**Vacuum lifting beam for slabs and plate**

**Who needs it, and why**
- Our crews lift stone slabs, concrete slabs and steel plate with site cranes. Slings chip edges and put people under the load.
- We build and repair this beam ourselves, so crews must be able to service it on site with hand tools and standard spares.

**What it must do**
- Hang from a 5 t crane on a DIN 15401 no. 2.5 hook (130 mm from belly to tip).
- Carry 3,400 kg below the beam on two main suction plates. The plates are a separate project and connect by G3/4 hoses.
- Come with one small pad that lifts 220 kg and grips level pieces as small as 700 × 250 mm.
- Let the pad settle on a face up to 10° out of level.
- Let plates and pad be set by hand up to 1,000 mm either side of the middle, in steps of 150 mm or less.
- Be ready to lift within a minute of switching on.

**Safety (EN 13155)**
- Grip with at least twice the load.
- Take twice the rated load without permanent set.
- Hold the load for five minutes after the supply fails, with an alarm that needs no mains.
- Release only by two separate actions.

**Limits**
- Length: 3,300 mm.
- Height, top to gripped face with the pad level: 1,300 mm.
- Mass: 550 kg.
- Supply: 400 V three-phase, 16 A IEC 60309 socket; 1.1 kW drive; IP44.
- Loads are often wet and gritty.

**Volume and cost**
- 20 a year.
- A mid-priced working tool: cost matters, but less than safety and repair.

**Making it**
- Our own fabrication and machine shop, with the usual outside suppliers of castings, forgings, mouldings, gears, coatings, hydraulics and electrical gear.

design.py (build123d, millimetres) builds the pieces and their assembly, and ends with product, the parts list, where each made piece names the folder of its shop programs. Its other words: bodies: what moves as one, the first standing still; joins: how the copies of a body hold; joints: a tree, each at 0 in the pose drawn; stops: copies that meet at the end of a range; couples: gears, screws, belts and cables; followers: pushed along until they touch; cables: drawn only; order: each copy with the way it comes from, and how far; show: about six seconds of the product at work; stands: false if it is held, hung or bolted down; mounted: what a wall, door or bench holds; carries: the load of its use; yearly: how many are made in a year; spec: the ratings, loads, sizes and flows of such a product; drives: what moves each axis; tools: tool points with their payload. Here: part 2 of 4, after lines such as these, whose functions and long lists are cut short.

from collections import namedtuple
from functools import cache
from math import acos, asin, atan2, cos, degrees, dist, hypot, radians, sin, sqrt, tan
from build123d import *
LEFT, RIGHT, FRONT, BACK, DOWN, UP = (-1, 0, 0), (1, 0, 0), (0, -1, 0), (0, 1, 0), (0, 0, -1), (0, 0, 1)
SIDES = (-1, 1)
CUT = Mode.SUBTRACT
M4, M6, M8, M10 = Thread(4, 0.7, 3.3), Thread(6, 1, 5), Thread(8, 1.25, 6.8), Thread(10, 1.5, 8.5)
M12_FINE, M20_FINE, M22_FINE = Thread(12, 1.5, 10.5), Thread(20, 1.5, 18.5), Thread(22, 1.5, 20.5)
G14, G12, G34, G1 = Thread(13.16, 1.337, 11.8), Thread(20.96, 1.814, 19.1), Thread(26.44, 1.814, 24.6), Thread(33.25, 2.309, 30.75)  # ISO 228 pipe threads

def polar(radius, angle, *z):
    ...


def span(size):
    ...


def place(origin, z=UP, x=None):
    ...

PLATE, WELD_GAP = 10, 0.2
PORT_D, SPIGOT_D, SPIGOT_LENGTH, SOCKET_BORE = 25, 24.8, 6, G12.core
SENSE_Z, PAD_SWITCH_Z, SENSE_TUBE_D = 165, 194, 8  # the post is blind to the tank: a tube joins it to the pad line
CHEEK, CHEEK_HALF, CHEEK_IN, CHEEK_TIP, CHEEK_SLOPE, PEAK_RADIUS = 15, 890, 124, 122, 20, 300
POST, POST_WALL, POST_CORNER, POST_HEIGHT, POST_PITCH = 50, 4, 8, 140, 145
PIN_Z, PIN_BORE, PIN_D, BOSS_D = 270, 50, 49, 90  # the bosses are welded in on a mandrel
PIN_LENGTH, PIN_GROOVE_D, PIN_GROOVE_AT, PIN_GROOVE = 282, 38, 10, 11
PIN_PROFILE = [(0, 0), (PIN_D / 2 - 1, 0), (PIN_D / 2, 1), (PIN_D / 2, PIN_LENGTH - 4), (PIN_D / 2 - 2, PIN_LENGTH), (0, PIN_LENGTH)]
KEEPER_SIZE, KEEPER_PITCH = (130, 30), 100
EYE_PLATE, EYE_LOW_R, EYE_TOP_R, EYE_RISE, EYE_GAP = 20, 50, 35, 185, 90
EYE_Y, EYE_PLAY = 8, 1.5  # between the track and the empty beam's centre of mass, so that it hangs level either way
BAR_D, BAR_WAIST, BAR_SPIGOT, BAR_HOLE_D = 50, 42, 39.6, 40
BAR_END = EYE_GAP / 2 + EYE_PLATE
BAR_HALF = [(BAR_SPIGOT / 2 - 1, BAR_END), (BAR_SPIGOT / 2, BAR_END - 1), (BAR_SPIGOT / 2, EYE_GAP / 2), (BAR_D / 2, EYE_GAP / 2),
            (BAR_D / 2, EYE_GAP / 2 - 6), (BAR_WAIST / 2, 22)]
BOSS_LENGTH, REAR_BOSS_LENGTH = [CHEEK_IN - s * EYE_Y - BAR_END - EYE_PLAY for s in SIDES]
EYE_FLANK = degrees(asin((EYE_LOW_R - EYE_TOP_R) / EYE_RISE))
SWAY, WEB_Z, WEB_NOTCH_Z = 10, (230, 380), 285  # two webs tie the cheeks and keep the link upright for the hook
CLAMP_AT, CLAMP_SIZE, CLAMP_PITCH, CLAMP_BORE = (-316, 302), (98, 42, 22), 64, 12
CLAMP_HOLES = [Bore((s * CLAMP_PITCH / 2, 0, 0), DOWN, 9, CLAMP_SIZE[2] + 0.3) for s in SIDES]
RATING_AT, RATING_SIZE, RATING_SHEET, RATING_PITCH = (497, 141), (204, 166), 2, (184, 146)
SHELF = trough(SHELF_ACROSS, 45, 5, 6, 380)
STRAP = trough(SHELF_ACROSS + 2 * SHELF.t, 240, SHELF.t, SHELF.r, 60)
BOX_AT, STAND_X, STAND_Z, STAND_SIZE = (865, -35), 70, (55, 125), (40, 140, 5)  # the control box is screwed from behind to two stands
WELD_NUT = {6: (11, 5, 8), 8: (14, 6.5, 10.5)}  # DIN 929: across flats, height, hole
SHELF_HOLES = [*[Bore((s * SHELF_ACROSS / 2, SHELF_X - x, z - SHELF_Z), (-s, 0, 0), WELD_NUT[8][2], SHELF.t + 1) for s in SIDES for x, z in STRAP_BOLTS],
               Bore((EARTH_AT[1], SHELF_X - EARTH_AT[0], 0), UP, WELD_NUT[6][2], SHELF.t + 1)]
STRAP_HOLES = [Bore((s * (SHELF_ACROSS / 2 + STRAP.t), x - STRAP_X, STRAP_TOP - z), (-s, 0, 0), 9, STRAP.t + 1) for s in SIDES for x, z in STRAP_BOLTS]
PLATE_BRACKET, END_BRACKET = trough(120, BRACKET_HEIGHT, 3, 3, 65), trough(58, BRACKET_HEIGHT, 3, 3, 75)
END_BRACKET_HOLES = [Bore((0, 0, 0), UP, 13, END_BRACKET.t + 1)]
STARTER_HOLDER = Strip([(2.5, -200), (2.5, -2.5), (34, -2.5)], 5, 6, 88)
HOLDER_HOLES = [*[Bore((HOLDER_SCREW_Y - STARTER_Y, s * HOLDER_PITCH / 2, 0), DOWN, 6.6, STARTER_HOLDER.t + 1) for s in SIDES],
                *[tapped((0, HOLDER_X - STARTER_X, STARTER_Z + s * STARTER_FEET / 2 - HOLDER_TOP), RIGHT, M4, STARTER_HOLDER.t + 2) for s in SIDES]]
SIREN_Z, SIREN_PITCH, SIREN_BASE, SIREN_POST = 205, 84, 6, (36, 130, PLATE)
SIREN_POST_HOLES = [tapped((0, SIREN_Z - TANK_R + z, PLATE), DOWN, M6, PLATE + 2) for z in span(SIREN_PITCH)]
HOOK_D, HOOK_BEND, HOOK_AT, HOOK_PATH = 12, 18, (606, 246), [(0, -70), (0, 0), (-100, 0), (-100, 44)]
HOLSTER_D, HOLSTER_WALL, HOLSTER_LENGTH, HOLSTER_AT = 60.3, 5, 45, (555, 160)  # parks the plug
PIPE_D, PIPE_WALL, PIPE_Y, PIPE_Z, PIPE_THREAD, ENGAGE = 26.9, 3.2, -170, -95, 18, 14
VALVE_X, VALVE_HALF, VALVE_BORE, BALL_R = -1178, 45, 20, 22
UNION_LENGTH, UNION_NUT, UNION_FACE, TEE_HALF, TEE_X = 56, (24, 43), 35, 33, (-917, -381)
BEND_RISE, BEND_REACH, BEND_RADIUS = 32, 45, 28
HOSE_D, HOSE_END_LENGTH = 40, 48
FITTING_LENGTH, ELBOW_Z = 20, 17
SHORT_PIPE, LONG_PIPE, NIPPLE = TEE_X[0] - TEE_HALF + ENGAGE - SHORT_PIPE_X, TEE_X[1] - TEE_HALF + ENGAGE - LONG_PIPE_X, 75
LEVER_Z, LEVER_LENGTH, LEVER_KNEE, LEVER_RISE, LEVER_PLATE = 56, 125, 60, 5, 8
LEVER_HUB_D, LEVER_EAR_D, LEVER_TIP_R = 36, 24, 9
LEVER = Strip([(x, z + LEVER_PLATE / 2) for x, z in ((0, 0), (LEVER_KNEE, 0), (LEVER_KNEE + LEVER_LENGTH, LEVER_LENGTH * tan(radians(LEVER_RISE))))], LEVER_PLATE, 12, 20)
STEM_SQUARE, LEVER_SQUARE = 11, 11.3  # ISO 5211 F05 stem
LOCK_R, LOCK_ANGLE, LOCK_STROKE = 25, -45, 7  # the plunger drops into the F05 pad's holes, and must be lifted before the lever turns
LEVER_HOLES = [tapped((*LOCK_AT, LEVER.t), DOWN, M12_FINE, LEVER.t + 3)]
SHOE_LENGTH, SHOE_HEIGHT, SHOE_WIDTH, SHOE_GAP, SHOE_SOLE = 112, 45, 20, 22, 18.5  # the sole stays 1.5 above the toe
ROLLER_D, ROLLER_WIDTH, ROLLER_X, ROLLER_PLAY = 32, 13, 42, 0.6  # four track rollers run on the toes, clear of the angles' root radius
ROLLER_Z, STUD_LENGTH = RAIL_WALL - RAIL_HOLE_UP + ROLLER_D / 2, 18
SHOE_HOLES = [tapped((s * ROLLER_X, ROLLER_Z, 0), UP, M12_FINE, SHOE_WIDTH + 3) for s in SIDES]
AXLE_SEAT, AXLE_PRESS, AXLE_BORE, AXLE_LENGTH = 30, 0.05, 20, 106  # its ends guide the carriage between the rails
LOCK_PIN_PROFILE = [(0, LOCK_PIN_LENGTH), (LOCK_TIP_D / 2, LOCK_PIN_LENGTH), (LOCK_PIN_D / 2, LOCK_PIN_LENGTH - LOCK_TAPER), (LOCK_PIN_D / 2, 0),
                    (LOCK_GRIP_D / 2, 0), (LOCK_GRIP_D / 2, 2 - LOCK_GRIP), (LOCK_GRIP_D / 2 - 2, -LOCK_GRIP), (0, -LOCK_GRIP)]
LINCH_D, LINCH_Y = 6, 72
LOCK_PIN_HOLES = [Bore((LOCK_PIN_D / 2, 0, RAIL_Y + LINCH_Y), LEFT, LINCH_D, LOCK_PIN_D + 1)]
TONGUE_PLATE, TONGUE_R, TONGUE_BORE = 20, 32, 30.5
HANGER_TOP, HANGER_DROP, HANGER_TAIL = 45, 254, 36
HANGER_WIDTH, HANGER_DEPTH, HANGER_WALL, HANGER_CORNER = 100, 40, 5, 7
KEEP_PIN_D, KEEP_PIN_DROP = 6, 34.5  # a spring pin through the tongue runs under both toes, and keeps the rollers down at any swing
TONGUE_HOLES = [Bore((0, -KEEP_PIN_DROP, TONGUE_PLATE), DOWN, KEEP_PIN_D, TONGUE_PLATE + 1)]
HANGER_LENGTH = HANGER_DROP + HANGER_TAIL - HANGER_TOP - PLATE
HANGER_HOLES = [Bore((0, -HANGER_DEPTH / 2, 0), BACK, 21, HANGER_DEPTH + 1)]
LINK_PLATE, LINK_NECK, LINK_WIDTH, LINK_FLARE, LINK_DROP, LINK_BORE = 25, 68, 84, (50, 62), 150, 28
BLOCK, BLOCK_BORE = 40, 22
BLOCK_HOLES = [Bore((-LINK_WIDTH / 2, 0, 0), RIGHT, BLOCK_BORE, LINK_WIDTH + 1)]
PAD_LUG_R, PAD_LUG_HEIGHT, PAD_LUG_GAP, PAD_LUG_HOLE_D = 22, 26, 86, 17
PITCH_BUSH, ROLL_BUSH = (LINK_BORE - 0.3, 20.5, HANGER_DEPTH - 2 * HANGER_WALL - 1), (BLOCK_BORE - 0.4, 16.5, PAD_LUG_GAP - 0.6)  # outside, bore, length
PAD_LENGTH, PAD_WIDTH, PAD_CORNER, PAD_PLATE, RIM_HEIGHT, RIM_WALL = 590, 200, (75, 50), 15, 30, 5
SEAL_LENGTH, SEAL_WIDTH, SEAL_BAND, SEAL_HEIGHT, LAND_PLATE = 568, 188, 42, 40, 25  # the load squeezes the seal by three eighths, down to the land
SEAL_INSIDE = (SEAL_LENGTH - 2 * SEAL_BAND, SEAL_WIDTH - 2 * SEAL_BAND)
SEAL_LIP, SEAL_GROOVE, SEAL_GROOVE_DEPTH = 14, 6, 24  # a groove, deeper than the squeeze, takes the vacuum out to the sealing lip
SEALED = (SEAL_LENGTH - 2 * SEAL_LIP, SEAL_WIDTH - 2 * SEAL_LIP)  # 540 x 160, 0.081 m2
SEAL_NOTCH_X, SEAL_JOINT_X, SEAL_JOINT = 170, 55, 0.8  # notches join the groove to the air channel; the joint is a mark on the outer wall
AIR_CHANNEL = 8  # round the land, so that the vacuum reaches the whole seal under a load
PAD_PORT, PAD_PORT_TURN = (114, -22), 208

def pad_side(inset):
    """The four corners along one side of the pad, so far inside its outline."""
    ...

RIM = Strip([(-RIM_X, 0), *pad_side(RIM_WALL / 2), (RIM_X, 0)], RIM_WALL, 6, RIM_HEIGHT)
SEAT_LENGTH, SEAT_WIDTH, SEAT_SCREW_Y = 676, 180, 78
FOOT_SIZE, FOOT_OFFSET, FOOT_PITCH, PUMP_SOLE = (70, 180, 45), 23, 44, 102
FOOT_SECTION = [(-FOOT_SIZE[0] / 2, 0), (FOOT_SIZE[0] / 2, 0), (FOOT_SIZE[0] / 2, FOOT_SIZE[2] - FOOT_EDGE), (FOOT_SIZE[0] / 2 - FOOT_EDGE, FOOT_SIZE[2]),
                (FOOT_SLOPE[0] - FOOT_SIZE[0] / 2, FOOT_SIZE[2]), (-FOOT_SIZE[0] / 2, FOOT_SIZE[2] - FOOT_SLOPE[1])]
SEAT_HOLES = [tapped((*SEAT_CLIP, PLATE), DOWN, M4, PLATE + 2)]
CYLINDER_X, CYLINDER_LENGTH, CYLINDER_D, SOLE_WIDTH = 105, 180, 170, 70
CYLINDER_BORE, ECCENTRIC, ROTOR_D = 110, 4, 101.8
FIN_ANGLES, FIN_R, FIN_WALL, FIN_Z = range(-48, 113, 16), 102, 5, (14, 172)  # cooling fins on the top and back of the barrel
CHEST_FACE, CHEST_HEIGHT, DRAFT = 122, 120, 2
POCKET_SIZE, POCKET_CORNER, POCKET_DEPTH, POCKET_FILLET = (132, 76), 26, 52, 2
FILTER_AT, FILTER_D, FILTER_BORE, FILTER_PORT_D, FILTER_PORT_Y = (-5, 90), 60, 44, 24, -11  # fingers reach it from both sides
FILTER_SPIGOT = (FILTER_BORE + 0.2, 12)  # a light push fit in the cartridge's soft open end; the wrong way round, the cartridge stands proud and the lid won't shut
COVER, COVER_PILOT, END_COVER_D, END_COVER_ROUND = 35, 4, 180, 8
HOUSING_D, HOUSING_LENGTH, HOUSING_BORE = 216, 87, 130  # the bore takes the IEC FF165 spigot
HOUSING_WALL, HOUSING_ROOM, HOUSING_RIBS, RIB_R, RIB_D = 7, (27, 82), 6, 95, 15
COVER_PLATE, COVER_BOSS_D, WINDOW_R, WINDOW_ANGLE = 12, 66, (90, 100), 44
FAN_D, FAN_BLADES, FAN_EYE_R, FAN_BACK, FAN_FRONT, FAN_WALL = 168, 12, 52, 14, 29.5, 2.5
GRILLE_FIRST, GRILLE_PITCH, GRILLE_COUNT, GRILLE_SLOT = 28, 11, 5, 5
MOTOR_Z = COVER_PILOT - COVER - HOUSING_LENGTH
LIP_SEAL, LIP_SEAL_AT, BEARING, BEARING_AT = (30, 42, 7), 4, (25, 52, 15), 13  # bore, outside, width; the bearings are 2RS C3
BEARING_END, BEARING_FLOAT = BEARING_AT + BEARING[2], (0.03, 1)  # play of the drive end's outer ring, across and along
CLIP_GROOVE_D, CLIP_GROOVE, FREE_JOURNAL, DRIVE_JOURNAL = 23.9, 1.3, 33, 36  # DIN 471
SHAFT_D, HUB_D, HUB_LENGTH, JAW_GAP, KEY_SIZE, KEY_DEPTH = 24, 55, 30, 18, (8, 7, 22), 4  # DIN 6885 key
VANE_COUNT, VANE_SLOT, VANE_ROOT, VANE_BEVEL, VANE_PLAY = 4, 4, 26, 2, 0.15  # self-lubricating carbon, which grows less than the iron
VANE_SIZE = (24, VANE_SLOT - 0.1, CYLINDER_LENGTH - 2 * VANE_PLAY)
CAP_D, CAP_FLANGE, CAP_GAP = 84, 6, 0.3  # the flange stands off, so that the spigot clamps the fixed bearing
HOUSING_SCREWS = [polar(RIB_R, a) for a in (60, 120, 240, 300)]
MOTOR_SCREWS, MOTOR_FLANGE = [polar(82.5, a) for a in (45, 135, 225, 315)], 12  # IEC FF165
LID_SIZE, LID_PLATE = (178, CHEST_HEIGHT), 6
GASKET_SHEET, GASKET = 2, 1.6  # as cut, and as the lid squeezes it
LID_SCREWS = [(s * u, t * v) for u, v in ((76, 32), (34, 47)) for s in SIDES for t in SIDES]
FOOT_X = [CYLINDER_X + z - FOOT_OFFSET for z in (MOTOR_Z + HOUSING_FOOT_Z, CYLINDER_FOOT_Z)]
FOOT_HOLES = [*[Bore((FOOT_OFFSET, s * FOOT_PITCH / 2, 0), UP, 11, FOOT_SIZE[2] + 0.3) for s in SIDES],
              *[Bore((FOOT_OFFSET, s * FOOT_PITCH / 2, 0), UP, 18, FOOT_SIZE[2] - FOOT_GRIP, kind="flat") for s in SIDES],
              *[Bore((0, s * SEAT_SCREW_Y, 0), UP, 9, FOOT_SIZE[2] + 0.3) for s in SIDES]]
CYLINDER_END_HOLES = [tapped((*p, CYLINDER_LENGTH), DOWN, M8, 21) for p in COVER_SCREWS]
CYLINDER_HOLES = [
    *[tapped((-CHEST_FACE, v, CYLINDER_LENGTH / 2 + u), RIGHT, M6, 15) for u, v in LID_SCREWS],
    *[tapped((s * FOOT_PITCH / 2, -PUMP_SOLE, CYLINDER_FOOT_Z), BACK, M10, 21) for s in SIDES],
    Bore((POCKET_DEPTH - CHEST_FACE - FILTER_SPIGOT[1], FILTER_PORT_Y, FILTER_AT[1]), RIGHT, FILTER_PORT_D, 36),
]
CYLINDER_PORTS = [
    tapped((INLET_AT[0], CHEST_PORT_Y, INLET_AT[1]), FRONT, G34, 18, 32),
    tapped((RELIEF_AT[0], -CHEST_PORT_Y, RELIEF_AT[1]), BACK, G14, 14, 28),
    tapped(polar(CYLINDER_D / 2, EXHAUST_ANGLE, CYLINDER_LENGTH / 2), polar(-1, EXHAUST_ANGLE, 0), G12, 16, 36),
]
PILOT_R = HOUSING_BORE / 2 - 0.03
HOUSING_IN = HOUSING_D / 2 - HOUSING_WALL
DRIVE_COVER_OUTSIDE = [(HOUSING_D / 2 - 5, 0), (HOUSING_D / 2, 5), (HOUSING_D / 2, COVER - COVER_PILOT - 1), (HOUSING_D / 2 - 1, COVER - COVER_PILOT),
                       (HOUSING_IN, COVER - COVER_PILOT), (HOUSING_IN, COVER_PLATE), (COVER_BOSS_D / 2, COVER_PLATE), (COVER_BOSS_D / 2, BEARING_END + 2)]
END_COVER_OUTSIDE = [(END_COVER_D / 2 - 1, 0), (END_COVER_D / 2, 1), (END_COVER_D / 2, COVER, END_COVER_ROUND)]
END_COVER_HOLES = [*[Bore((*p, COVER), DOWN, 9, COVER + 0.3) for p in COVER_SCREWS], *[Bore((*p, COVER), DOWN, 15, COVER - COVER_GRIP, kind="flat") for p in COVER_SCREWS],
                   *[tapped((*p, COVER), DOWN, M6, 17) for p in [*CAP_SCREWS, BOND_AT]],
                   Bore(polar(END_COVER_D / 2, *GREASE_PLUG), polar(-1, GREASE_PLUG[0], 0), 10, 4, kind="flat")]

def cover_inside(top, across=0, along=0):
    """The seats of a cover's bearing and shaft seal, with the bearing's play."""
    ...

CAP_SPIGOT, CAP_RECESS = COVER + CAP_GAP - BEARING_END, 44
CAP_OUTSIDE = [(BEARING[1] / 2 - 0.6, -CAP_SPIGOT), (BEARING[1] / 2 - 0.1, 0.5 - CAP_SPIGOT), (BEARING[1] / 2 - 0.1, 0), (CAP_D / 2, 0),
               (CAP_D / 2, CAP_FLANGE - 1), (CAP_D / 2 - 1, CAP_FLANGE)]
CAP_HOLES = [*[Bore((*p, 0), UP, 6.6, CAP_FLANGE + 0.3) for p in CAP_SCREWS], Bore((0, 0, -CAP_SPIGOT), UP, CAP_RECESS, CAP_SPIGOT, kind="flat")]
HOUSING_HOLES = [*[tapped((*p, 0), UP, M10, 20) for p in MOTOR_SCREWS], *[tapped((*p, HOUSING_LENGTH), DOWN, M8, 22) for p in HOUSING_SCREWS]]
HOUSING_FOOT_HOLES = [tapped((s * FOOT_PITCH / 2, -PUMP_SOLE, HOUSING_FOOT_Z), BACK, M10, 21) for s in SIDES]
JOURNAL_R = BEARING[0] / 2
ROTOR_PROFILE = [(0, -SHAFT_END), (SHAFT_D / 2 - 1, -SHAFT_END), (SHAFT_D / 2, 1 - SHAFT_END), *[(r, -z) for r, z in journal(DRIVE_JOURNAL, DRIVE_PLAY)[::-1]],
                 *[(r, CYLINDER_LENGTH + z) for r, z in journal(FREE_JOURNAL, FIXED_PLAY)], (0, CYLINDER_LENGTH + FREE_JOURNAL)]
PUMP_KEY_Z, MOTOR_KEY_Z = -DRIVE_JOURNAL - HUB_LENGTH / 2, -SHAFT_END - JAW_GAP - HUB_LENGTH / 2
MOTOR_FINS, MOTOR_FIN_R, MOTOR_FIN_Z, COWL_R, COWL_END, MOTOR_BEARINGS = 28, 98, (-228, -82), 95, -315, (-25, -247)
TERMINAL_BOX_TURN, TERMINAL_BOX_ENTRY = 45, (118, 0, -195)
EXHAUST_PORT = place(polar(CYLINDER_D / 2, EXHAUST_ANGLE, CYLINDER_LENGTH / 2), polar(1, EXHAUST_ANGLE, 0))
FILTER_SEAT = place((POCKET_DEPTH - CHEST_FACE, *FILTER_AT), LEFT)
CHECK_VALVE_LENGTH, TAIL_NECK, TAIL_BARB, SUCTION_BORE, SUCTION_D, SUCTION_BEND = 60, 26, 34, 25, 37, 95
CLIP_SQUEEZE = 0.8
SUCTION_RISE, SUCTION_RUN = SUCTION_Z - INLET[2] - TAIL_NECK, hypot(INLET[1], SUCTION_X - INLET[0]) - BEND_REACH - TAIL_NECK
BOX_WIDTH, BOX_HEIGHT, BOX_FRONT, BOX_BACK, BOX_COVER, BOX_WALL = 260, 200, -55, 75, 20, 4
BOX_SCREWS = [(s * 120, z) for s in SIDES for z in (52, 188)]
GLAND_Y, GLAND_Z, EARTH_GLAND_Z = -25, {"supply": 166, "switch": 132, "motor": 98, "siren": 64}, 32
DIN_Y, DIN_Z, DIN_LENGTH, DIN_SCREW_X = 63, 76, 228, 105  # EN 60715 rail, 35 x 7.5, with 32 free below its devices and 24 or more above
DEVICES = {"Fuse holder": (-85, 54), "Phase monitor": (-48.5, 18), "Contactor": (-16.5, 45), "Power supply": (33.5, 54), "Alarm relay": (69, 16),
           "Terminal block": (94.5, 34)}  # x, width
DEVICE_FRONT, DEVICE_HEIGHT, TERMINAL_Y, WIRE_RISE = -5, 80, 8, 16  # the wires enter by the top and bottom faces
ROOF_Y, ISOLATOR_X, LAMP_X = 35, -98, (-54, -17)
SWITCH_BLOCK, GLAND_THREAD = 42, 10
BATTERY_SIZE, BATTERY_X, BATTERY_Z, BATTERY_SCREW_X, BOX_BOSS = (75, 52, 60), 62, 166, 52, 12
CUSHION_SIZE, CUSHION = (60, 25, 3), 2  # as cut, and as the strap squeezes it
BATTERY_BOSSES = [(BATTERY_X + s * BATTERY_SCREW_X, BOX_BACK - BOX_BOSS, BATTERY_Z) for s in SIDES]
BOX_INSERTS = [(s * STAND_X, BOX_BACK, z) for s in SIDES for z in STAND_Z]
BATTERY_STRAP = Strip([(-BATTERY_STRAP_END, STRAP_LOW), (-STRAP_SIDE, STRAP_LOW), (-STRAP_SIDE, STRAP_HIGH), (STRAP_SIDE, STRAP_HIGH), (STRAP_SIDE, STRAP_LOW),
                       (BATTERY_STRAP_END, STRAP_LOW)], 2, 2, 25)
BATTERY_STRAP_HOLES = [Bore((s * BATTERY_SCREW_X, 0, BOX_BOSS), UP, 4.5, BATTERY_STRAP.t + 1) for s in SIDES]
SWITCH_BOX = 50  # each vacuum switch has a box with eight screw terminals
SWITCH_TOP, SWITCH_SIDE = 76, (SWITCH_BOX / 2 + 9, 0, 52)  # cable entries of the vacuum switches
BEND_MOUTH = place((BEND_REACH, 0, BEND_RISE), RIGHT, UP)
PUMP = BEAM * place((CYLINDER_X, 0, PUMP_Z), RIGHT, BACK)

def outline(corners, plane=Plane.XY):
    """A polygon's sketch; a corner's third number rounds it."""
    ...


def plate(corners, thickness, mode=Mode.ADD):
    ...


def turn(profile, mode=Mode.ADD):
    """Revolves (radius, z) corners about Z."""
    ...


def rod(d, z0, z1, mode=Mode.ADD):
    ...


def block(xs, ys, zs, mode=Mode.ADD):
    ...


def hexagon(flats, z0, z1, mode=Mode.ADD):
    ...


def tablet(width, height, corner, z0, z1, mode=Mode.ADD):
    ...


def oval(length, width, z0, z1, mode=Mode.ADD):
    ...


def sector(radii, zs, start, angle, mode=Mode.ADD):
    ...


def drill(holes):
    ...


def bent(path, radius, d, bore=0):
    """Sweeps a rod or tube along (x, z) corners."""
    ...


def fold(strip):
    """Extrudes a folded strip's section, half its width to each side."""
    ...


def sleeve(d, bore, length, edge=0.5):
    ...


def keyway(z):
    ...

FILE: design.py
@cache
def make_bridge_web():
    with BuildPart() as piece:
        low, high = WEB_Z
        front, back = [EYE_Y + y for y in span(EYE_GAP)]
        plate([(-CHEEK_IN, low), (CHEEK_IN, low), (CHEEK_IN, high), (back, high, 3), (back, WEB_NOTCH_Z, 15), (front, WEB_NOTCH_Z, 15), (front, high, 3), (-CHEEK_IN, high)], PLATE)
    return piece.part


def make_pin_boss():
    with BuildPart() as piece:
        sleeve(BOSS_D, PIN_BORE, BOSS_LENGTH, 1)
    return piece.part


def make_rear_boss():
    with BuildPart() as piece:
        sleeve(BOSS_D, PIN_BORE, REAR_BOSS_LENGTH, 1)
    return piece.part


def make_lifting_pin():
    with BuildPart() as piece:
        turn(PIN_PROFILE)
        sector((PIN_GROOVE_D / 2, PIN_D), (PIN_GROOVE_AT, PIN_GROOVE_AT + PIN_GROOVE), 0, 360, CUT)
    return piece.part


def make_keeper():
    with BuildPart() as piece:
        tablet(*KEEPER_SIZE, 5, 0, PLATE)
        with GridLocations(KEEPER_PITCH, 0, 2, 1):
            Hole(5.5)
    return piece.part


@cache
def make_lifting_link():
    (x0, y0), (x1, y1) = polar(EYE_LOW_R, EYE_FLANK), polar(EYE_TOP_R, EYE_FLANK)
    with BuildPart() as piece:
        with BuildSketch():
            with BuildLine():
                ThreePointArc((-x0, y0), (0, -EYE_LOW_R), (x0, y0))
                Line((x0, y0), (x1, EYE_RISE + y1))
                ThreePointArc((x1, EYE_RISE + y1), (0, EYE_RISE + EYE_TOP_R), (-x1, EYE_RISE + y1))
                Line((-x1, EYE_RISE + y1), (-x0, y0))
            make_face()
        extrude(amount=EYE_PLATE, dir=UP)
        Hole(PIN_BORE / 2)
        with Locations((0, EYE_RISE)):
            Hole(BAR_HOLE_D / 2)
    return piece.part


def make_hook_bar():
    with BuildPart() as piece:
        turn([(0, BAR_END), *BAR_HALF, *[(r, -z) for r, z in BAR_HALF[::-1]], (0, -BAR_END)])
    return piece.part


@cache
def make_post():
    with BuildPart() as piece:
        tablet(POST, POST, POST_CORNER, -POST_HEIGHT, 0)
        tablet(POST - 2 * POST_WALL, POST - 2 * POST_WALL, POST_CORNER - POST_WALL, -POST_HEIGHT, 0, CUT)
    return piece.part


@cache
def make_post_bar():
    with BuildPart() as piece:
        tablet(POST_PITCH + POST, POST, POST_CORNER, 0, PLATE)
    return piece.part


def make_pump_seat():
    with BuildPart() as piece:
        tablet(SEAT_LENGTH, SEAT_WIDTH, 5, 0, PLATE)
        with Locations(*[(x, s * SEAT_SCREW_Y) for x in FOOT_X for s in SIDES]):
            Hole(5)
        drill(SEAT_HOLES)
    return piece.part


@cache
def make_pump_foot():
    with BuildPart() as piece:
        extrude(outline(FOOT_SECTION, Plane.XZ), FOOT_SIZE[1] / 2, both=True)
        drill(FOOT_HOLES)
    return piece.part


def folded(strip, holes=()):
    with BuildPart() as piece:
        fold(strip)
        drill(holes)
    return piece.part


def make_shelf():
    return folded(SHELF, SHELF_HOLES)


def make_guard_strap():
    return folded(STRAP, STRAP_HOLES)


def make_plate_bracket():
    return folded(PLATE_BRACKET)


def make_end_bracket():
    return folded(END_BRACKET, END_BRACKET_HOLES)


def make_starter_holder():
    return folded(STARTER_HOLDER, HOLDER_HOLES)


def make_battery_strap():
    return folded(BATTERY_STRAP, BATTERY_STRAP_HOLES)


def make_shelf_post():
    width, height, thickness = SIREN_POST
    with BuildPart() as piece:
        plate([(-width / 2, 0), (width / 2, 0), (width / 2, height, 8), (-width / 2, height, 8)], thickness)
        drill(SIREN_POST_HOLES)
    return piece.part


@cache
def make_box_stand():
    width, height, thickness = STAND_SIZE
    with BuildPart() as piece:
        plate([(-width / 2, 0), (width / 2, 0), (width / 2, height, 8), (-width / 2, height, 8)], thickness)
        with Locations(*[(0, z) for z in STAND_Z]):
            Hole(3.5)
    return piece.part


def make_cable_hook():
    with BuildPart() as piece:
        bent(HOOK_PATH, HOOK_BEND, HOOK_D)
    return piece.part


def make_holster():
    with BuildPart() as piece:
        rod(HOLSTER_D, 0, HOLSTER_LENGTH)
        Hole(HOLSTER_D / 2 - HOLSTER_WALL)
    return piece.part


@cache
def make_clamp_half():
    length, width, height = CLAMP_SIZE
    with BuildPart() as piece:
        block(span(length), span(width), (-height, 0))
        Cylinder(CLAMP_BORE / 2, width, rotation=(90, 0, 0), mode=CUT)
        drill(CLAMP_HOLES)
    return piece.part


def make_rating_plate():
    with BuildPart() as piece:
        tablet(*RATING_SIZE, 12, 0, RATING_SHEET)
        with GridLocations(*RATING_PITCH, 2, 2):
            Hole(2.25)
    return piece.part


# ================================================================ pad line
def pipe_profile(length, ends):
    """The outside of a pipe that is threaded at z = 0, or at both ends."""
    end = [(G34.d / 2 - 1.5, 0), (G34.d / 2, 1.5), (G34.d / 2, PIPE_THREAD + 4), (PIPE_D / 2, PIPE_THREAD + 5)]
    return end + ([(r, length - z) for r, z in end[::-1]] if ends == 2 else [(PIPE_D / 2, length)])


def threaded_pipe(length, ends):
    with BuildPart() as piece:
        turn([*pipe_profile(length, ends), (PIPE_D / 2 - PIPE_WALL, length), (PIPE_D / 2 - PIPE_WALL, 0)])
    return piece.part


def make_tank_nipple():
    return threaded_pipe(NIPPLE, 1)


def make_short_pipe():
    return threaded_pipe(SHORT_PIPE, 2)


def make_long_pipe():
    return threaded_pipe(LONG_PIPE, 2)


def lever_hub():
    with BuildSketch() as hub:
        Circle(LEVER_HUB_D / 2)
        with Locations(polar(LOCK_R / 2, LOCK_ANGLE)):
            SlotCenterToCenter(LOCK_R, LEVER_EAR_D, rotation=LOCK_ANGLE)
    return hub.sketch


def make_valve_lever():
    with BuildPart() as piece:
        fold(LEVER)
        fillet(piece.faces().sort_by(Axis.X)[-1].edges().sort_by(SortBy.LENGTH)[:2], LEVER_TIP_R)
        extrude(lever_hub(), LEVER.t, dir=UP)
        block(span(LEVER_SQUARE), span(LEVER_SQUARE), (0, LEVER.t), CUT)
        drill(LEVER_HOLES)
    return piece.part


# ================================================================ carriage, hanger and pad
@cache
def make_shoe():
    with BuildPart() as piece:
        block(span(SHOE_LENGTH), (-SHOE_SOLE, SHOE_HEIGHT - SHOE_SOLE), (0, SHOE_WIDTH))
        Hole(AXLE_SEAT / 2)
        chamfer(piece.edges().filter_by(GeomType.CIRCLE).sort_by(Axis.Z)[0], 0.5)
        drill(SHOE_HOLES)
    return piece.part


def make_axle():
    with BuildPart() as piece:
        sleeve(AXLE_SEAT + AXLE_PRESS, AXLE_BORE, AXLE_LENGTH, 1)
    return piece.part


def make_lock_pin():
    with BuildPart() as piece:
        turn(LOCK_PIN_PROFILE)
        drill(LOCK_PIN_HOLES)
    return piece.part


def make_tongue():
    with BuildPart() as piece:
        block((-TONGUE_R, TONGUE_R), (-HANGER_TOP, 0), (0, TONGUE_PLATE))
        rod(2 * TONGUE_R, 0, TONGUE_PLATE)
        Hole(TONGUE_BORE / 2)
        drill(TONGUE_HOLES)
    return piece.part


def make_hanger_cap():
    with BuildPart() as piece:
        tablet(HANGER_WIDTH, HANGER_DEPTH, 3, 0, PLATE)
    return piece.part


def make_hanger_tube():
    zs = (-HANGER_TAIL, HANGER_LENGTH - HANGER_TAIL)
    with BuildPart() as piece:
        tablet(HANGER_WIDTH, HANGER_DEPTH, HANGER_CORNER, *zs)
        tablet(HANGER_WIDTH - 2 * HANGER_WALL, HANGER_DEPTH - 2 * HANGER_WALL, HANGER_CORNER - HANGER_WALL, *zs, CUT)
        drill(HANGER_HOLES)
    return piece.part


def make_link_plate():
    half = [(LINK_WIDTH / 2, BLOCK / 2 - LINK_DROP), (LINK_WIDTH / 2, -LINK_FLARE[1]), (LINK_NECK / 2, -LINK_FLARE[0], 12), (LINK_NECK / 2, 0)]
    with BuildPart() as piece:
        plate([*half, *[(-x, *rest) for x, *rest in half[::-1]]], LINK_PLATE)
        rod(LINK_NECK, 0, LINK_PLATE)
        Hole(LINK_BORE / 2)
    return piece.part


def make_link_block():
    with BuildPart() as piece:
        Box(LINK_WIDTH, BLOCK, BLOCK)
        drill(BLOCK_HOLES)
    return piece.part


def make_pitch_bush():
    with BuildPart() as piece:
        sleeve(*PITCH_BUSH)
    return piece.part


def make_roll_bush():
    with BuildPart() as piece:
        sleeve(*ROLL_BUSH)
    return piece.part


@cache
def make_pad_lug():
    with BuildPart() as piece:
        block((-PAD_LUG_R, PAD_LUG_R), (-PAD_LUG_HEIGHT, 0), (0, PLATE))
        rod(2 * PAD_LUG_R, 0, PLATE)
        Hole(PAD_LUG_HOLE_D / 2)
    return piece.part


def make_pad_plate():
    side = pad_side(RIM_WALL + WELD_GAP)
    with BuildPart() as piece:
        plate([(s * x, s * y, RIM.r) for s in SIDES for x, y in side], PAD_PLATE)
        with Locations(PAD_PORT):
            Hole(PORT_D / 2)
    return piece.part


def make_pad_rim():
    return folded(RIM)


def make_pad_land():
    """Bears on the load, and keeps the seal from being crushed or sucked inward; its notch joins the port to the air channel."""
    with BuildPart() as piece:
        oval(*[size - 2 * AIR_CHANNEL for size in SEAL_INSIDE], 0, LAND_PLATE)
        with Locations(PAD_PORT):
            Hole(PORT_D / 2)
            block(span(PORT_D), (-SEAL_WIDTH / 2, 0), (0, LAND_PLATE), CUT)
    return piece.part


def make_pad_seal():
    with BuildPart() as piece:
        oval(SEAL_LENGTH, SEAL_WIDTH, 0, SEAL_HEIGHT)
        with BuildSketch() as groove:
            SlotOverall(*SEALED)
            SlotOverall(*[size - 2 * SEAL_GROOVE for size in SEALED], mode=CUT)
            with GridLocations(2 * SEAL_NOTCH_X, 0, 2, 1):
                Rectangle(SEAL_GROOVE, SEALED[1] - SEAL_GROOVE)
            with Locations((SEAL_JOINT_X, SEAL_JOINT - (SEAL_WIDTH + SEAL_GROOVE) / 2)):
                Circle(SEAL_GROOVE / 2)
        extrude(groove.sketch, SEAL_GROOVE_DEPTH, dir=UP, mode=CUT)
        oval(*SEAL_INSIDE, 0, SEAL_HEIGHT, CUT)
    return piece.part


# ================================================================ bought: pump; its dowels, bearing spring and innermost screws are left off
def cylinder_section():
    """Barrel, drafted filter chest and sole."""
    root, tip, half = CHEST_HEIGHT / 2 + CHEST_FACE * tan(radians(DRAFT)), CHEST_HEIGHT / 2, SOLE_WIDTH / 2
    with BuildSketch() as section:
        Circle(CYLINDER_D / 2)
        Polygon((0, -root), (0, root), (-CHEST_FACE, tip), (-CHEST_FACE, -tip), align=None)
        Polygon((half, 0), (-half, 0), (-half, -PUMP_SOLE), (half, -PUMP_SOLE), align=None)
        fillet([v for v in section.vertices() if abs(hypot(v.X, v.Y) - CYLINDER_D / 2) < 0.01 and abs(v.Y) > 1], 6)
    return section.sketch


def chest_pocket():
    faces = []
    for depth in (0, POCKET_DEPTH):
        inset = depth * tan(radians(DRAFT))
        with BuildSketch(Plane((depth - CHEST_FACE, 0, CYLINDER_LENGTH / 2), x_dir=UP, z_dir=LEFT)) as sketch:
            RectangleRounded(POCKET_SIZE[0] - 2 * inset, POCKET_SIZE[1] - 2 * inset, POCKET_CORNER - inset)
        faces.append(sketch.sketch.face())
    pocket = loft(faces, ruled=True, mode=Mode.PRIVATE).solid()
    add(pocket.fillet(POCKET_FILLET, pocket.faces().sort_by(Axis.X)[-1].edges()), mode=CUT)


def make_pump_cylinder():
    with BuildPart() as piece:
        extrude(cylinder_section(), CYLINDER_LENGTH, dir=UP)
        with Locations(*[Rot(0, 0, angle) for angle in FIN_ANGLES]):
            block((CYLINDER_D / 2 - 2, FIN_R), span(FIN_WALL), FIN_Z)
        with Locations(EXHAUST_PORT):
            rod(44, 0, FIN_R, CUT)
            rod(32, -5, 0)
        chest_pocket()
        with Locations((0, -ECCENTRIC)):
            rod(CYLINDER_BORE, 0, CYLINDER_LENGTH, CUT)
        with Locations(FILTER_SEAT):
            r, height = FILTER_SPIGOT[0] / 2, FILTER_SPIGOT[1]
            add(Solid.revolve(outline([(0, 0), (r, 0), (r, 3), (r - 2, height), (0, height)], Plane.XZ).face(), 360, Axis.Z))
        drill(CYLINDER_END_HOLES + CYLINDER_HOLES + CYLINDER_PORTS)
    return piece.part


def make_drive_cover():
    with BuildPart() as piece:
        turn(DRIVE_COVER_OUTSIDE + cover_inside(BEARING_END + 2, *BEARING_FLOAT))
        with PolarLocations(0, HOUSING_RIBS):
            sector(WINDOW_R, (0, COVER_PLATE), (360 / HOUSING_RIBS - WINDOW_ANGLE) / 2, WINDOW_ANGLE, CUT)
        with Locations(*HOUSING_SCREWS):
            rod(RIB_D, 0, COVER - COVER_PILOT)
            Hole(4.5)
    return piece.part


def make_end_cover():
    with BuildPart() as piece:
        turn(END_COVER_OUTSIDE + cover_inside(COVER))
        drill(END_COVER_HOLES)
    return piece.part


def make_pump_fan():
    """A dished radial fan, fast on the shaft behind the coupling's hub."""
    cup, hub = COVER_BOSS_D / 2 + 2, DRIVE_JOURNAL - 4
    with BuildPart() as piece:
        turn([(JOURNAL_R, hub), (cup, hub), (cup, FAN_BACK), (FAN_D / 2, FAN_BACK), (FAN_D / 2, FAN_BACK + FAN_WALL), (cup + FAN_WALL, FAN_BACK + FAN_WALL),
              (cup + FAN_WALL, DRIVE_JOURNAL), (JOURNAL_R, DRIVE_JOURNAL)])
        with PolarLocations(0, FAN_BLADES):
            block((FAN_EYE_R, FAN_D / 2 - 1), span(FAN_WALL), (FAN_BACK + FAN_WALL, FAN_FRONT))
    return piece.part


def make_bearing_cap():
    with BuildPart() as piece:
        turn([(0, -CAP_SPIGOT), *CAP_OUTSIDE, (0, CAP_FLANGE)])
        drill(CAP_HOLES)
    return piece.part


def make_pump_rotor():
    with BuildPart() as piece:
        turn(ROTOR_PROFILE)
        for z in (-BEARING_END - CLIP_GROOVE, CYLINDER_LENGTH + BEARING_END):
            sector((CLIP_GROOVE_D / 2, BEARING[0]), (z, z + CLIP_GROOVE), 0, 360, CUT)
        with PolarLocations(0, VANE_COUNT):
            block((VANE_ROOT, ROTOR_D), span(VANE_SLOT), (0, CYLINDER_LENGTH), CUT)
        keyway(PUMP_KEY_Z)
    return piece.part


@cache
def make_vane():
    height, thickness, length = VANE_SIZE
    half = thickness / 2
    with BuildPart() as piece:
        plate([(-height, -half), (0, -half), (0, half - VANE_BEVEL), (-VANE_BEVEL, half), (-height, half)], length)
    return piece.part


def vane_reach(angle):
    """How far from the shaft a vane's tip meets the bore."""
    out, aside = polar(ECCENTRIC, -90 - angle)
    half = VANE_SIZE[1] / 2
    return min(out + sqrt((CYLINDER_BORE / 2) ** 2 - (y - aside) ** 2) for y in (-half, half - VANE_BEVEL))


VANE_ANGLES = [k * 360 / VANE_COUNT for k in range(VANE_COUNT)]
VANES = [PUMP * Rot(0, 0, angle) * Pos(vane_reach(angle), 0, VANE_PLAY) for angle in VANE_ANGLES]

def make_coupling_housing():
    with BuildPart() as piece:
        sleeve(HOUSING_D, HOUSING_BORE, HOUSING_LENGTH, 1)
        rod(2 * HOUSING_IN, *HOUSING_ROOM, CUT)
        with Locations(*[(0, 0, GRILLE_FIRST + k * GRILLE_PITCH) for k in range(GRILLE_COUNT)]):
            rod(HOUSING_D + 2, 0, GRILLE_SLOT, CUT)
        with PolarLocations(RIB_R, HOUSING_RIBS):
            rod(RIB_D, *HOUSING_ROOM)
        block(span(HOUSING_D), (-HOUSING_D, -PUMP_SOLE), (0, GRILLE_FIRST), CUT)
        drill(HOUSING_HOLES + HOUSING_FOOT_HOLES)
    return piece.part


def make_chest_lid():
    with BuildPart() as piece:
        tablet(*LID_SIZE, 8, 0, LID_PLATE)
        with Locations(*LID_SCREWS):
            Hole(3.3)
    return piece.part


def make_chest_gasket():
    with BuildPart() as piece:
        tablet(*LID_SIZE, 8, 0, GASKET_SHEET)
        tablet(*POCKET_SIZE, POCKET_CORNER, 0, GASKET_SHEET, CUT)
        with Locations(*LID_SCREWS):
            Hole(3.3)
    return piece.part


# ================================================================ bought: standard parts
HEX = {8: (13, 5.3), 10: (16, 6.4), 16: (24, 10), 20: (30, 12.5)}  # across flats, head
LOCK_NUT = {8: (6.8, 9.2), 16: (14.8, 19.6), 20: (18, 24)}  # thread, overall
WASHER, LOCK_WASHER = {8: (8.4, 16, 1.6), 10: (10.5, 20, 2), 16: (17, 30, 3), 20: (21, 37, 3)}, (6.4, 11, 0.7)
SOCKET_HEAD = {6: (10, 5), 8: (13, 6), 10: (16, 8)}  # across, key


@cache
def make_hex_bolt(d, length):
    with BuildPart() as piece:
        hexagon(HEX[d][0], 0, HEX[d][1])
        rod(d, -length, 0)
    return piece.part


@cache
def make_cap_screw(d, length):
    head, key = SOCKET_HEAD[d]
    with BuildPart() as piece:
        rod(head, 0, d)
        rod(d, -length, 0)
        hexagon(key, 0.45 * d, d, CUT)
    return piece.part


@cache
def make_pan_screw(length):
    with BuildPart() as piece:
        turn([(0, -length), (2, -length), (2, 0), (4, 0), (4, 1.4), (2.5, 3.1), (0, 3.1)])
        with PolarLocations(0, 2, angular_range=180):
            block(span(4), span(1), (1.3, 3.1), CUT)
    return piece.part


@cache
def make_set_screw():
    with BuildPart() as piece:
        rod(M6.d, -10, 0)
        hexagon(3, -4, 0, CUT)
    return piece.part


@cache
def make_lock_nut(d):
    with BuildPart() as piece:
        hexagon(HEX[d][0], 0, LOCK_NUT[d][0])
        rod(0.9 * HEX[d][0], *LOCK_NUT[d])
        Hole(d / 2)
    return piece.part


@cache
def make_weld_nut(d):
    flats, height, hole = WELD_NUT[d]
    with BuildPart() as piece:
        hexagon(flats, 0, height)
        rod(hole - 0.1, -0.8, 0)
        Hole(d / 2)
    return piece.part


@cache
def make_ring(bore, outside, width):
    """A washer, a bearing's ring or a shaft seal."""
    with BuildPart() as piece:
        rod(outside, 0, width)
        Hole(bore / 2)
    return piece.part


@cache
def make_circlip():
    with BuildPart() as piece:
        sector((CLIP_GROOVE_D / 2, 15.5), (0, 1.2), 10, 340)
    return piece.part


@cache
def make_key():
    with BuildPart() as piece:
        oval(KEY_SIZE[2], KEY_SIZE[0], 0, KEY_SIZE[1])
    return piece.part


@cache
def make_roller_stud():
    with BuildPart() as piece:
        rod(M12_FINE.d, -STUD_LENGTH, 0)
        rod(21, 0, 2)
        rod(17, 2, ROLLER_WIDTH - 1)
        rod(21, ROLLER_WIDTH - 1, ROLLER_WIDTH + ROLLER_PLAY)
        hexagon(6, ROLLER_WIDTH - 5, ROLLER_WIDTH + ROLLER_PLAY, CUT)
    return piece.part


@cache
def make_roller():
    with BuildPart() as piece:
        rod(ROLLER_D, ROLLER_PLAY, ROLLER_WIDTH + ROLLER_PLAY)
        chamfer(piece.edges().filter_by(GeomType.CIRCLE), 0.6)
        Hole(8.55)  # the needles are left out
        rod(21.2, 0, 2.1, CUT)
        rod(21.2, ROLLER_WIDTH - 1.1, ROLLER_WIDTH + ROLLER_PLAY, CUT)
    return piece.part


def make_keep_pin():
    with BuildPart() as piece:
        sleeve(KEEP_PIN_D, 3.6, HANGER_DEPTH, 0.4)  # its slit is left off
    return piece.part


def make_linch_pin():
    with BuildPart() as piece:
        rod(LINCH_D - 0.3, -32, 0)
        rod(12, 0, 10)  # the ring that snaps over the lock pin is left off
    return piece.part


# ================================================================ bought: the pump's motor, coupling and filter
def make_motor_frame():
    rear, front = MOTOR_FIN_Z
    with BuildPart() as piece:
        turn([(0, 3.5), (PILOT_R, 3.5), (PILOT_R, 0), (100, 0), (100, -14, 2), (96, -14), (75, -36, 10), (75, front), (83, front), (83, rear), (80, -252, 6), (0, -252)])
        with PolarLocations(0, MOTOR_FINS):
            add(Solid.extrude(outline([(80, front), (MOTOR_FIN_R, front, 10), (MOTOR_FIN_R, rear), (80, rear)], Plane.XZ.offset(-2)).face(), (0, -4, 0)))
        with PolarLocations(0, 4):
            block((70, 84), span(10), (front, -40))  # tie-bolt bosses
            block((70, COWL_R - 2), span(12), (rear - 14, rear))  # seats of the cowl
        with Locations(Rot(0, 0, TERMINAL_BOX_TURN)):
            block((78, 140), span(84), (TERMINAL_BOX_ENTRY[2], -105))
            block((102, 136), span(76), (TERMINAL_BOX_ENTRY[2] + 8, -160), CUT)
            with Locations(TERMINAL_BOX_ENTRY):
                rod(M20_FINE.d, 0, 8, CUT)
        turn([(0, -35), (62, -45), (70, -100), (45.4, -100), (45.4, -195), (72, -195), (72, -225), (0, -225)], CUT)  # stator bore and winding rooms
        Hole(16)
        for z in MOTOR_BEARINGS:
            rod(BEARING[1], z, z + BEARING[2], CUT)
        with Locations(*MOTOR_SCREWS):
            rod(12, -MOTOR_FLANGE, 0, CUT)
            rod(44, -38, -MOTOR_FLANGE, CUT)  # room for a spanner
            rod(28, -60, -MOTOR_FLANGE, CUT)
    return piece.part


def make_motor_rotor():
    with BuildPart() as piece:
        rod(SHAFT_D, 0, 50)
        rod(BEARING[0], -295, 0)
        rod(30, MOTOR_BEARINGS[1] + BEARING[2], MOTOR_BEARINGS[0])
        rod(90, -195, -100)
        rod(140, -262, -259)  # fan
        with PolarLocations(0, 7):
            block((10, 68), span(3), (-290, -262))
        keyway(MOTOR_KEY_Z - MOTOR_Z)
    return piece.part


def make_motor_cowl():
    with BuildPart() as piece:
        for inset, mode in ((0, Mode.ADD), (1.8, CUT)):
            turn([(0, MOTOR_FIN_Z[0]), (COWL_R - inset, MOTOR_FIN_Z[0]), (COWL_R - inset, COWL_END + inset, 30 - inset), (0, COWL_END + inset)], mode)
        with GridLocations(11, 46, 8, 2):
            block(span(7), span(42), (COWL_END, COWL_END + 4), CUT)
    return piece.part


@cache
def make_coupling_hub():
    with BuildPart() as piece:
        rod(HUB_D, *span(HUB_LENGTH))
        with PolarLocations(0, 4):
            sector((17, HUB_D / 2), (HUB_LENGTH / 2, HUB_LENGTH / 2 + JAW_GAP - 2), 10, 25)
        Hole(SHAFT_D / 2)
        block((0, SHAFT_D / 2 - KEY_DEPTH + KEY_SIZE[1] + 0.3), span(KEY_SIZE[0]), span(HUB_LENGTH), CUT)
        with Locations(place((0, 0, 0), RIGHT)):
            rod(M6.d, 0, HUB_D, CUT)
    return piece.part


def make_coupling_spider():
    with BuildPart() as piece:
        rod(33, 0, JAW_GAP)
        with PolarLocations(0, 8):
            sector((15, HUB_D / 2), (2, JAW_GAP - 2), -10, 20)
        Hole(13.5)
    return piece.part


def make_inlet_filter():
    """Slips over its spigot; the lid squeezes its soft ends."""
    height = POCKET_DEPTH + GASKET_SHEET + 0.5
    with BuildPart() as piece:
        rod(FILTER_D, 0, height)
        rod(FILTER_BORE, 0, height - 3, CUT)
        with PolarLocations(0, 18):
            block((20, 31), span(3), (5, height - 5), CUT)
    return piece.part


def make_relief_valve():
    """Lets cooling air through the dry pump once the tanks have their vacuum."""
    with BuildPart() as piece:
        rod(G14.d, -11, 0)
        hexagon(17, 0, 8)
        rod(15, 8, 18)
        for ends in ((-11, 0), (12, 18)):
            rod(7, *ends, CUT)
    return piece.part


def make_silencer():
    with BuildPart() as piece:
        rod(G12.d, -12, 0)
        hexagon(27, 0, 8)
        rod(30, 8, 48)
        rod(15, -12, 44, CUT)
        with PolarLocations(0, 8):
            block((5, 16), span(3), (14, 42), CUT)
    return piece.part


# ================================================================ bought: valves and fittings
def female_end(z, bead=38):
    """The beaded G3/4 mouth of a fitting, facing up at z."""
    rod(bead, z - 7, z)
    rod(G34.d, z - ENGAGE - 3, z, CUT)


@cache
def make_tee():
    mouths = [place((0, 0, 0), way) for way in (LEFT, RIGHT, UP)]
    with BuildPart() as piece:
        Cylinder(17, 2 * TEE_HALF, rotation=(0, 90, 0))
        rod(33, 0, TEE_HALF)
        with Locations(*mouths):
            female_end(TEE_HALF)
        Cylinder(VALVE_BORE / 2 + 0.5, 2 * TEE_HALF, rotation=(0, 90, 0), mode=CUT)
        rod(VALVE_BORE, 0, TEE_HALF, CUT)
    return piece.part


@cache
def make_street_bend():
    with BuildPart() as piece:
        bent([(0, 0), (0, BEND_RISE), (BEND_REACH, BEND_RISE)], BEND_RADIUS - 1, 31, VALVE_BORE)
        rod(G34.d, -ENGAGE, 0)
        rod(VALVE_BORE, -ENGAGE, 0, CUT)
        with Locations(BEND_MOUTH):
            female_end(0, 36)
    return piece.part


def make_union():
    with BuildPart() as piece:
        rod(G34.d, -ENGAGE, 0)
        hexagon(32, 0, 12)
        rod(33, 12, UNION_LENGTH)
        hexagon(43, *UNION_NUT)
        female_end(UNION_LENGTH, 36)
        Hole(VALVE_BORE / 2)
    return piece.part


def make_union_end():
    """The half of the pad line's union that stays in the valve."""
    with BuildPart() as piece:
        rod(G34.d, -ENGAGE, 0)
        hexagon(32, 0, 12)
        rod(G1.d, 12, UNION_FACE)
        Hole(VALVE_BORE / 2)
    return piece.part


def make_union_nut():
    """The half on the pipe, with the nut that turns on it, so that the pad line goes on without being turned."""
    with BuildPart() as piece:
        rod(33, UNION_NUT[1], UNION_LENGTH)
        hexagon(43, *UNION_NUT)
        rod(G1.d, UNION_NUT[0], UNION_FACE, CUT)
        female_end(UNION_LENGTH, 36)
        Hole(VALVE_BORE / 2)
    return piece.part


def make_tube_fitting():
    """A push-in fitting for the sensing tube."""
    with BuildPart() as piece:
        rod(G14.d, -10, 0)
        hexagon(17, 0, 8)
        rod(15, 8, FITTING_LENGTH)
        Hole(3)
        rod(SENSE_TUBE_D, 4, FITTING_LENGTH, CUT)
    return piece.part


def make_tube_elbow():
    """Shuts the pad line's end, and takes the sensing tube on a swivel."""
    with BuildPart() as piece:
        rod(G34.d, -ENGAGE, 0)
        hexagon(30, 0, 8)
        rod(16, 8, ELBOW_Z + 8)
        with Locations(place((0, 0, ELBOW_Z), RIGHT)):
            rod(15, 0, FITTING_LENGTH)
            rod(SENSE_TUBE_D, 0, FITTING_LENGTH, CUT)
        rod(10, -ENGAGE, ELBOW_Z + 5, CUT)
    return piece.part


@cache
def make_plug(thread, length, flats):
    with BuildPart() as piece:
        rod(thread.d, -length, 0)
        hexagon(flats, 0, 10)
    return piece.part


def clip_band(d, z):
    """The band and worm housing of a hose clip."""
    rod(d + 2, z - 6, z + 6)
    with Locations(place((d / 2 + 4, 0, z), BACK)):
        rod(9, -12, 12)


@cache
def make_hose_end():
    """The tail and clip on each end of the made-up pad hose."""
    with BuildPart() as piece:
        rod(G34.d, -ENGAGE, 30)
        hexagon(30, 0, 10)
        rod(HOSE_D, 30, HOSE_END_LENGTH)
        clip_band(HOSE_D, HOSE_END_LENGTH - 8)
        Hole(VALVE_BORE / 2)
    return piece.part


@cache
def make_hose_tail():
    with BuildPart() as piece:
        rod(G34.d, -ENGAGE, 0)
        hexagon(30, 0, 10)
        rod(28, 10, TAIL_NECK)
        rod(SUCTION_BORE, TAIL_NECK, TAIL_NECK + TAIL_BARB)
        with Locations(*[(0, 0, TAIL_NECK + TAIL_BARB - z) for z in (3, 10)]):
            Cone(SUCTION_BORE / 2 + 0.7, SUCTION_BORE / 2, 6)  # barbs
        Hole(VALVE_BORE / 2)
    return piece.part


@cache
def make_hose_clip():
    with BuildPart() as piece:
        clip_band(SUCTION_D - 2 * CLIP_SQUEEZE, 0)
        Hole(SUCTION_D / 2 - CLIP_SQUEEZE)
    return piece.part


def make_suction_hose():
    with BuildPart() as piece:
        bent([(0, 0), (0, SUCTION_RISE), (SUCTION_RUN, SUCTION_RISE)], SUCTION_BEND, SUCTION_D, SUCTION_BORE)
    return piece.part


def make_check_valve():
    with BuildPart() as piece:
        rod(G34.d, -ENGAGE, 0)
        hexagon(34, 0, CHECK_VALVE_LENGTH)
        rod(44, 10, 40)
        female_end(CHECK_VALVE_LENGTH, 34)
        Hole(VALVE_BORE / 2)
        rod(36, 14, 36, CUT)
        rod(23, 22, 25)
        block(span(38), span(3), (25, 28))
    return piece.part


def make_valve_body():
    with BuildPart() as piece:
        Box(56, 56, 56)
        fillet(piece.edges(), 8)
        with Locations(*[place((0, 0, 0), way) for way in (LEFT, RIGHT, FRONT, BACK)]):
            rod(39, 0, 33)
            hexagon(34, 33, VALVE_HALF)
        rod(36, 0, LEVER_Z - 10)
        rod(48, 28, 34)
        tablet(50, 50, 7, LEVER_Z - 10, LEVER_Z - 1)  # ISO 5211 F05 pad
        with Locations(*[place((0, 0, 0), way) for way in (RIGHT, FRONT, BACK)]):
            rod(VALVE_BORE, 15, VALVE_HALF, CUT)
            rod(G34.d, VALVE_HALF - ENGAGE - 3, VALVE_HALF, CUT)
        Sphere(BALL_R + 0.1, mode=CUT)
        rod(16.2, 0, LEVER_Z, CUT)
        sector((5, 13.5), (36, 43), -105, 120, CUT)  # quarter-turn stop
        with PolarLocations(LOCK_R, 4, LOCK_ANGLE):
            rod(7, LEVER_Z - 10, LEVER_Z, CUT)
    return piece.part


def make_valve_ball():
    """L-ported: joins the pad line to the tank, or a quarter turn on to the air, with the tank shut."""
    with BuildPart() as piece:
        Sphere(BALL_R, rotation=(0, 0, 225))
        rod(16, 0, LEVER_Z)
        sector((5, 13), (36.5, 42.5), -15, 30)
        block(span(STEM_SQUARE), span(STEM_SQUARE), (LEVER_Z, LEVER_Z + LEVER.t - 0.5))
        rod(M8.d, LEVER_Z, LEVER_Z + LEVER.t + 13)
        with BuildPart(mode=CUT):
            with BuildLine():
                FilletPolyline((30, 0), (0, 0), (0, 30), radius=11)
            with BuildSketch(Plane.YZ.offset(30)):
                Circle(VALVE_BORE / 2)
            sweep()
    return piece.part


def make_plunger_body():
    with BuildPart() as piece:
        rod(M12_FINE.d, -LEVER.t, 0)
        hexagon(14, 0, 15)
        Hole(3.05)
        rod(9, 2, 4 + LOCK_STROKE, CUT)
    return piece.part


def make_plunger_pin():
    with BuildPart() as piece:
        turn([(0, -14), (2.5, -14), (3, -13.5), (3, 2), (4.3, 2), (4.3, 4), (3, 4), (3, 15), (7, 15), (7, 19), (11, 21), (11, 26, 2), (0, 26)])
    return piece.part


def make_gauge_case():
    with BuildPart() as piece:
        rod(G14.d, -10, 0)
        hexagon(19, 0, 10)
        turn([(0, 10), (49, 10), (49, 34), (52, 34), (52, 44, 3), (43, 44), (43, 36), (45, 36), (45, 34), (0, 34)])
        rod(4, -10, 8, CUT)
    return piece.part


def make_gauge_dial():
    with BuildPart() as piece:
        rod(90, 34, 36)
        with PolarLocations(0, 11, -45, 270, endpoint=True):
            block((34, 42), span(1.2), (35.6, 36), CUT)
        rod(8, 36, 39)
        with Locations(Rot(0, 0, 160)):
            block((-10, 36), span(2), (38, 39))
    return piece.part


# ================================================================ bought: electrics
@cache
def make_vacuum_switch():
    with BuildPart() as piece:
        rod(G14.d, -10, 0)
        hexagon(24, 0, 10)
        rod(46, 10, 36)
        tablet(SWITCH_BOX, SWITCH_BOX, 4, 36, 66)
        rod(20, 66, SWITCH_TOP)
        with Locations(place(SWITCH_SIDE, LEFT)):
            rod(16, 0, 10)  # second entry of the terminal box, for the lead between the two switches
        rod(4, -10, 8, CUT)
    return piece.part


def make_siren():
    with BuildPart() as piece:
        turn([(0, 0), (54, 0), (54, 16), (60, 16), (60, 46, 14), (0, 46)])
        for r in (12, 24, 36):
            sector((r, r + 5), (40, 46), 0, 360, CUT)
        with Locations(place((50, 0, 9), RIGHT)):
            rod(15, 0, 20)
        with GridLocations(0, SIREN_PITCH, 1, 2):
            rod(6.6, 0, SIREN_BASE, CUT)
            rod(11, SIREN_BASE, 46, CUT)
    return piece.part


@cache
def make_gland(thread, cable):
    flats = thread.d + 4
    with BuildPart() as piece:
        turn([(0, -GLAND_THREAD), (thread.d / 2, -GLAND_THREAD), (thread.d / 2, 9), (flats / 2 - 1, 9), (flats / 2 - 1, 24, 3), (0, 24)])
        hexagon(flats, 0, 5)
        hexagon(flats, 9, 18)
        Hole(cable / 2)
    return piece.part


BOX_FACE = place((0, 0, BOX_HEIGHT / 2), BACK, RIGHT)


def make_control_box():
    with BuildPart() as piece:
        with Locations(BOX_FACE):
            tablet(BOX_WIDTH, BOX_HEIGHT, 8, BOX_FRONT, BOX_BACK)
            tablet(BOX_WIDTH - 2 * BOX_WALL, BOX_HEIGHT - 2 * BOX_WALL, 4, BOX_FRONT, BOX_BACK - BOX_WALL, CUT)
        with Locations(*[place((x, BOX_FRONT, z), BACK) for x, z in BOX_SCREWS], *[place((s * DIN_SCREW_X, DIN_Y, DIN_Z), BACK) for s in SIDES],
                       *[place(p, BACK) for p in BATTERY_BOSSES]):
            rod(14, 0, BOX_BOSS)
            rod(M4.d, 0, 10, CUT)
        with Locations((BATTERY_X, BOX_BACK - BOX_WALL, BATTERY_Z)):
            block(span(60), (-20, 0), span(BATTERY_SIZE[1] + 10))  # two ledges shut the battery in
            block(span(60), (-20, 0), (-BATTERY_SIZE[1] / 2, BATTERY_SIZE[1] / 2 + 0.3), CUT)
        with Locations(*[place(p, FRONT) for p in BOX_INSERTS]):
            rod(16, 0, BOX_BOSS)
            rod(M6.d, 0, 10, CUT)
        with Locations(*[place((-BOX_WIDTH / 2, GLAND_Y, z), RIGHT) for z in GLAND_Z.values()]):
            rod(M20_FINE.d + 0.3, 0, BOX_WALL, CUT)
        with Locations(place((-BOX_WIDTH / 2, GLAND_Y, EARTH_GLAND_Z), RIGHT)):
            rod(M12_FINE.d + 0.3, 0, BOX_WALL, CUT)
        with Locations(*[(x, ROOF_Y, BOX_HEIGHT) for x in (ISOLATOR_X, *LAMP_X)]):
            rod(22.3, -BOX_WALL, 0, CUT)  # IEC 60947-5-1 mounting hole
    return piece.part


def make_box_cover():
    face = BOX_FRONT - BOX_COVER
    with BuildPart() as piece:
        with Locations(BOX_FACE):
            tablet(BOX_WIDTH, BOX_HEIGHT, 8, face, BOX_FRONT)
            fillet(piece.faces().sort_by(Axis.Y)[0].edges(), 3)
            tablet(BOX_WIDTH - 2 * BOX_WALL, BOX_HEIGHT - 2 * BOX_WALL, 4, face + BOX_WALL, BOX_FRONT, CUT)
            tablet(222, 122, 10, face - 4, face)  # frame of the inspection flap
            tablet(200, 100, 16, face - 4, face, CUT)
            tablet(184, 84, 12, face - 3, face)
        with Locations(*[place((x, BOX_FRONT, z), FRONT) for x, z in BOX_SCREWS]):
            rod(13, 0, BOX_COVER - 1)
            rod(4.5, 0, BOX_COVER, CUT)
            rod(9, 12, BOX_COVER, CUT)
    return piece.part


def make_mounting_rail():
    half = [(0, 13.5), (-6.5, 13.5), (-6.5, 17.5), (-7.5, 17.5), (-7.5, 12.5), (-1, 12.5)]
    with BuildPart() as piece:
        extrude(outline(half + [(y, -z) for y, z in half[::-1]], Plane.YZ), DIN_LENGTH / 2, both=True)
        with Locations(*[place((s * DIN_SCREW_X, 0, 0), FRONT) for s in SIDES]):
            rod(4.5, 0, 1, CUT)
    return piece.part


def make_rail_device(name):
    """A modular device whose foot clips over the rail."""
    xs, front = span(DEVICES[name][1]), DEVICE_FRONT - DIN_Y
    with BuildPart() as piece:
        block(xs, (front, -4.5), span(DEVICE_HEIGHT))
        block(xs, (front - 5, front), span(40))
        block(xs, (-7.5, -6.5), span(35), CUT)
        block(xs, (-6.5, -4.5), span(34), CUT)
    return piece.part


def make_battery():
    with BuildPart() as piece:
        block(span(BATTERY_SIZE[0]), span(BATTERY_SIZE[1]), (0, BATTERY_SIZE[2]))
        fillet(piece.edges().filter_by(Axis.Y), 3)
    return piece.part


def make_cushion():
    with BuildPart() as piece:
        block(span(CUSHION_SIZE[0]), span(CUSHION_SIZE[1]), (0, CUSHION_SIZE[2]))
    return piece.part


def make_contact_block():
    with BuildPart() as piece:
        tablet(SWITCH_BLOCK, SWITCH_BLOCK, 3, -46, -11)
        rod(M22_FINE.d, -20, 0, CUT)
    return piece.part
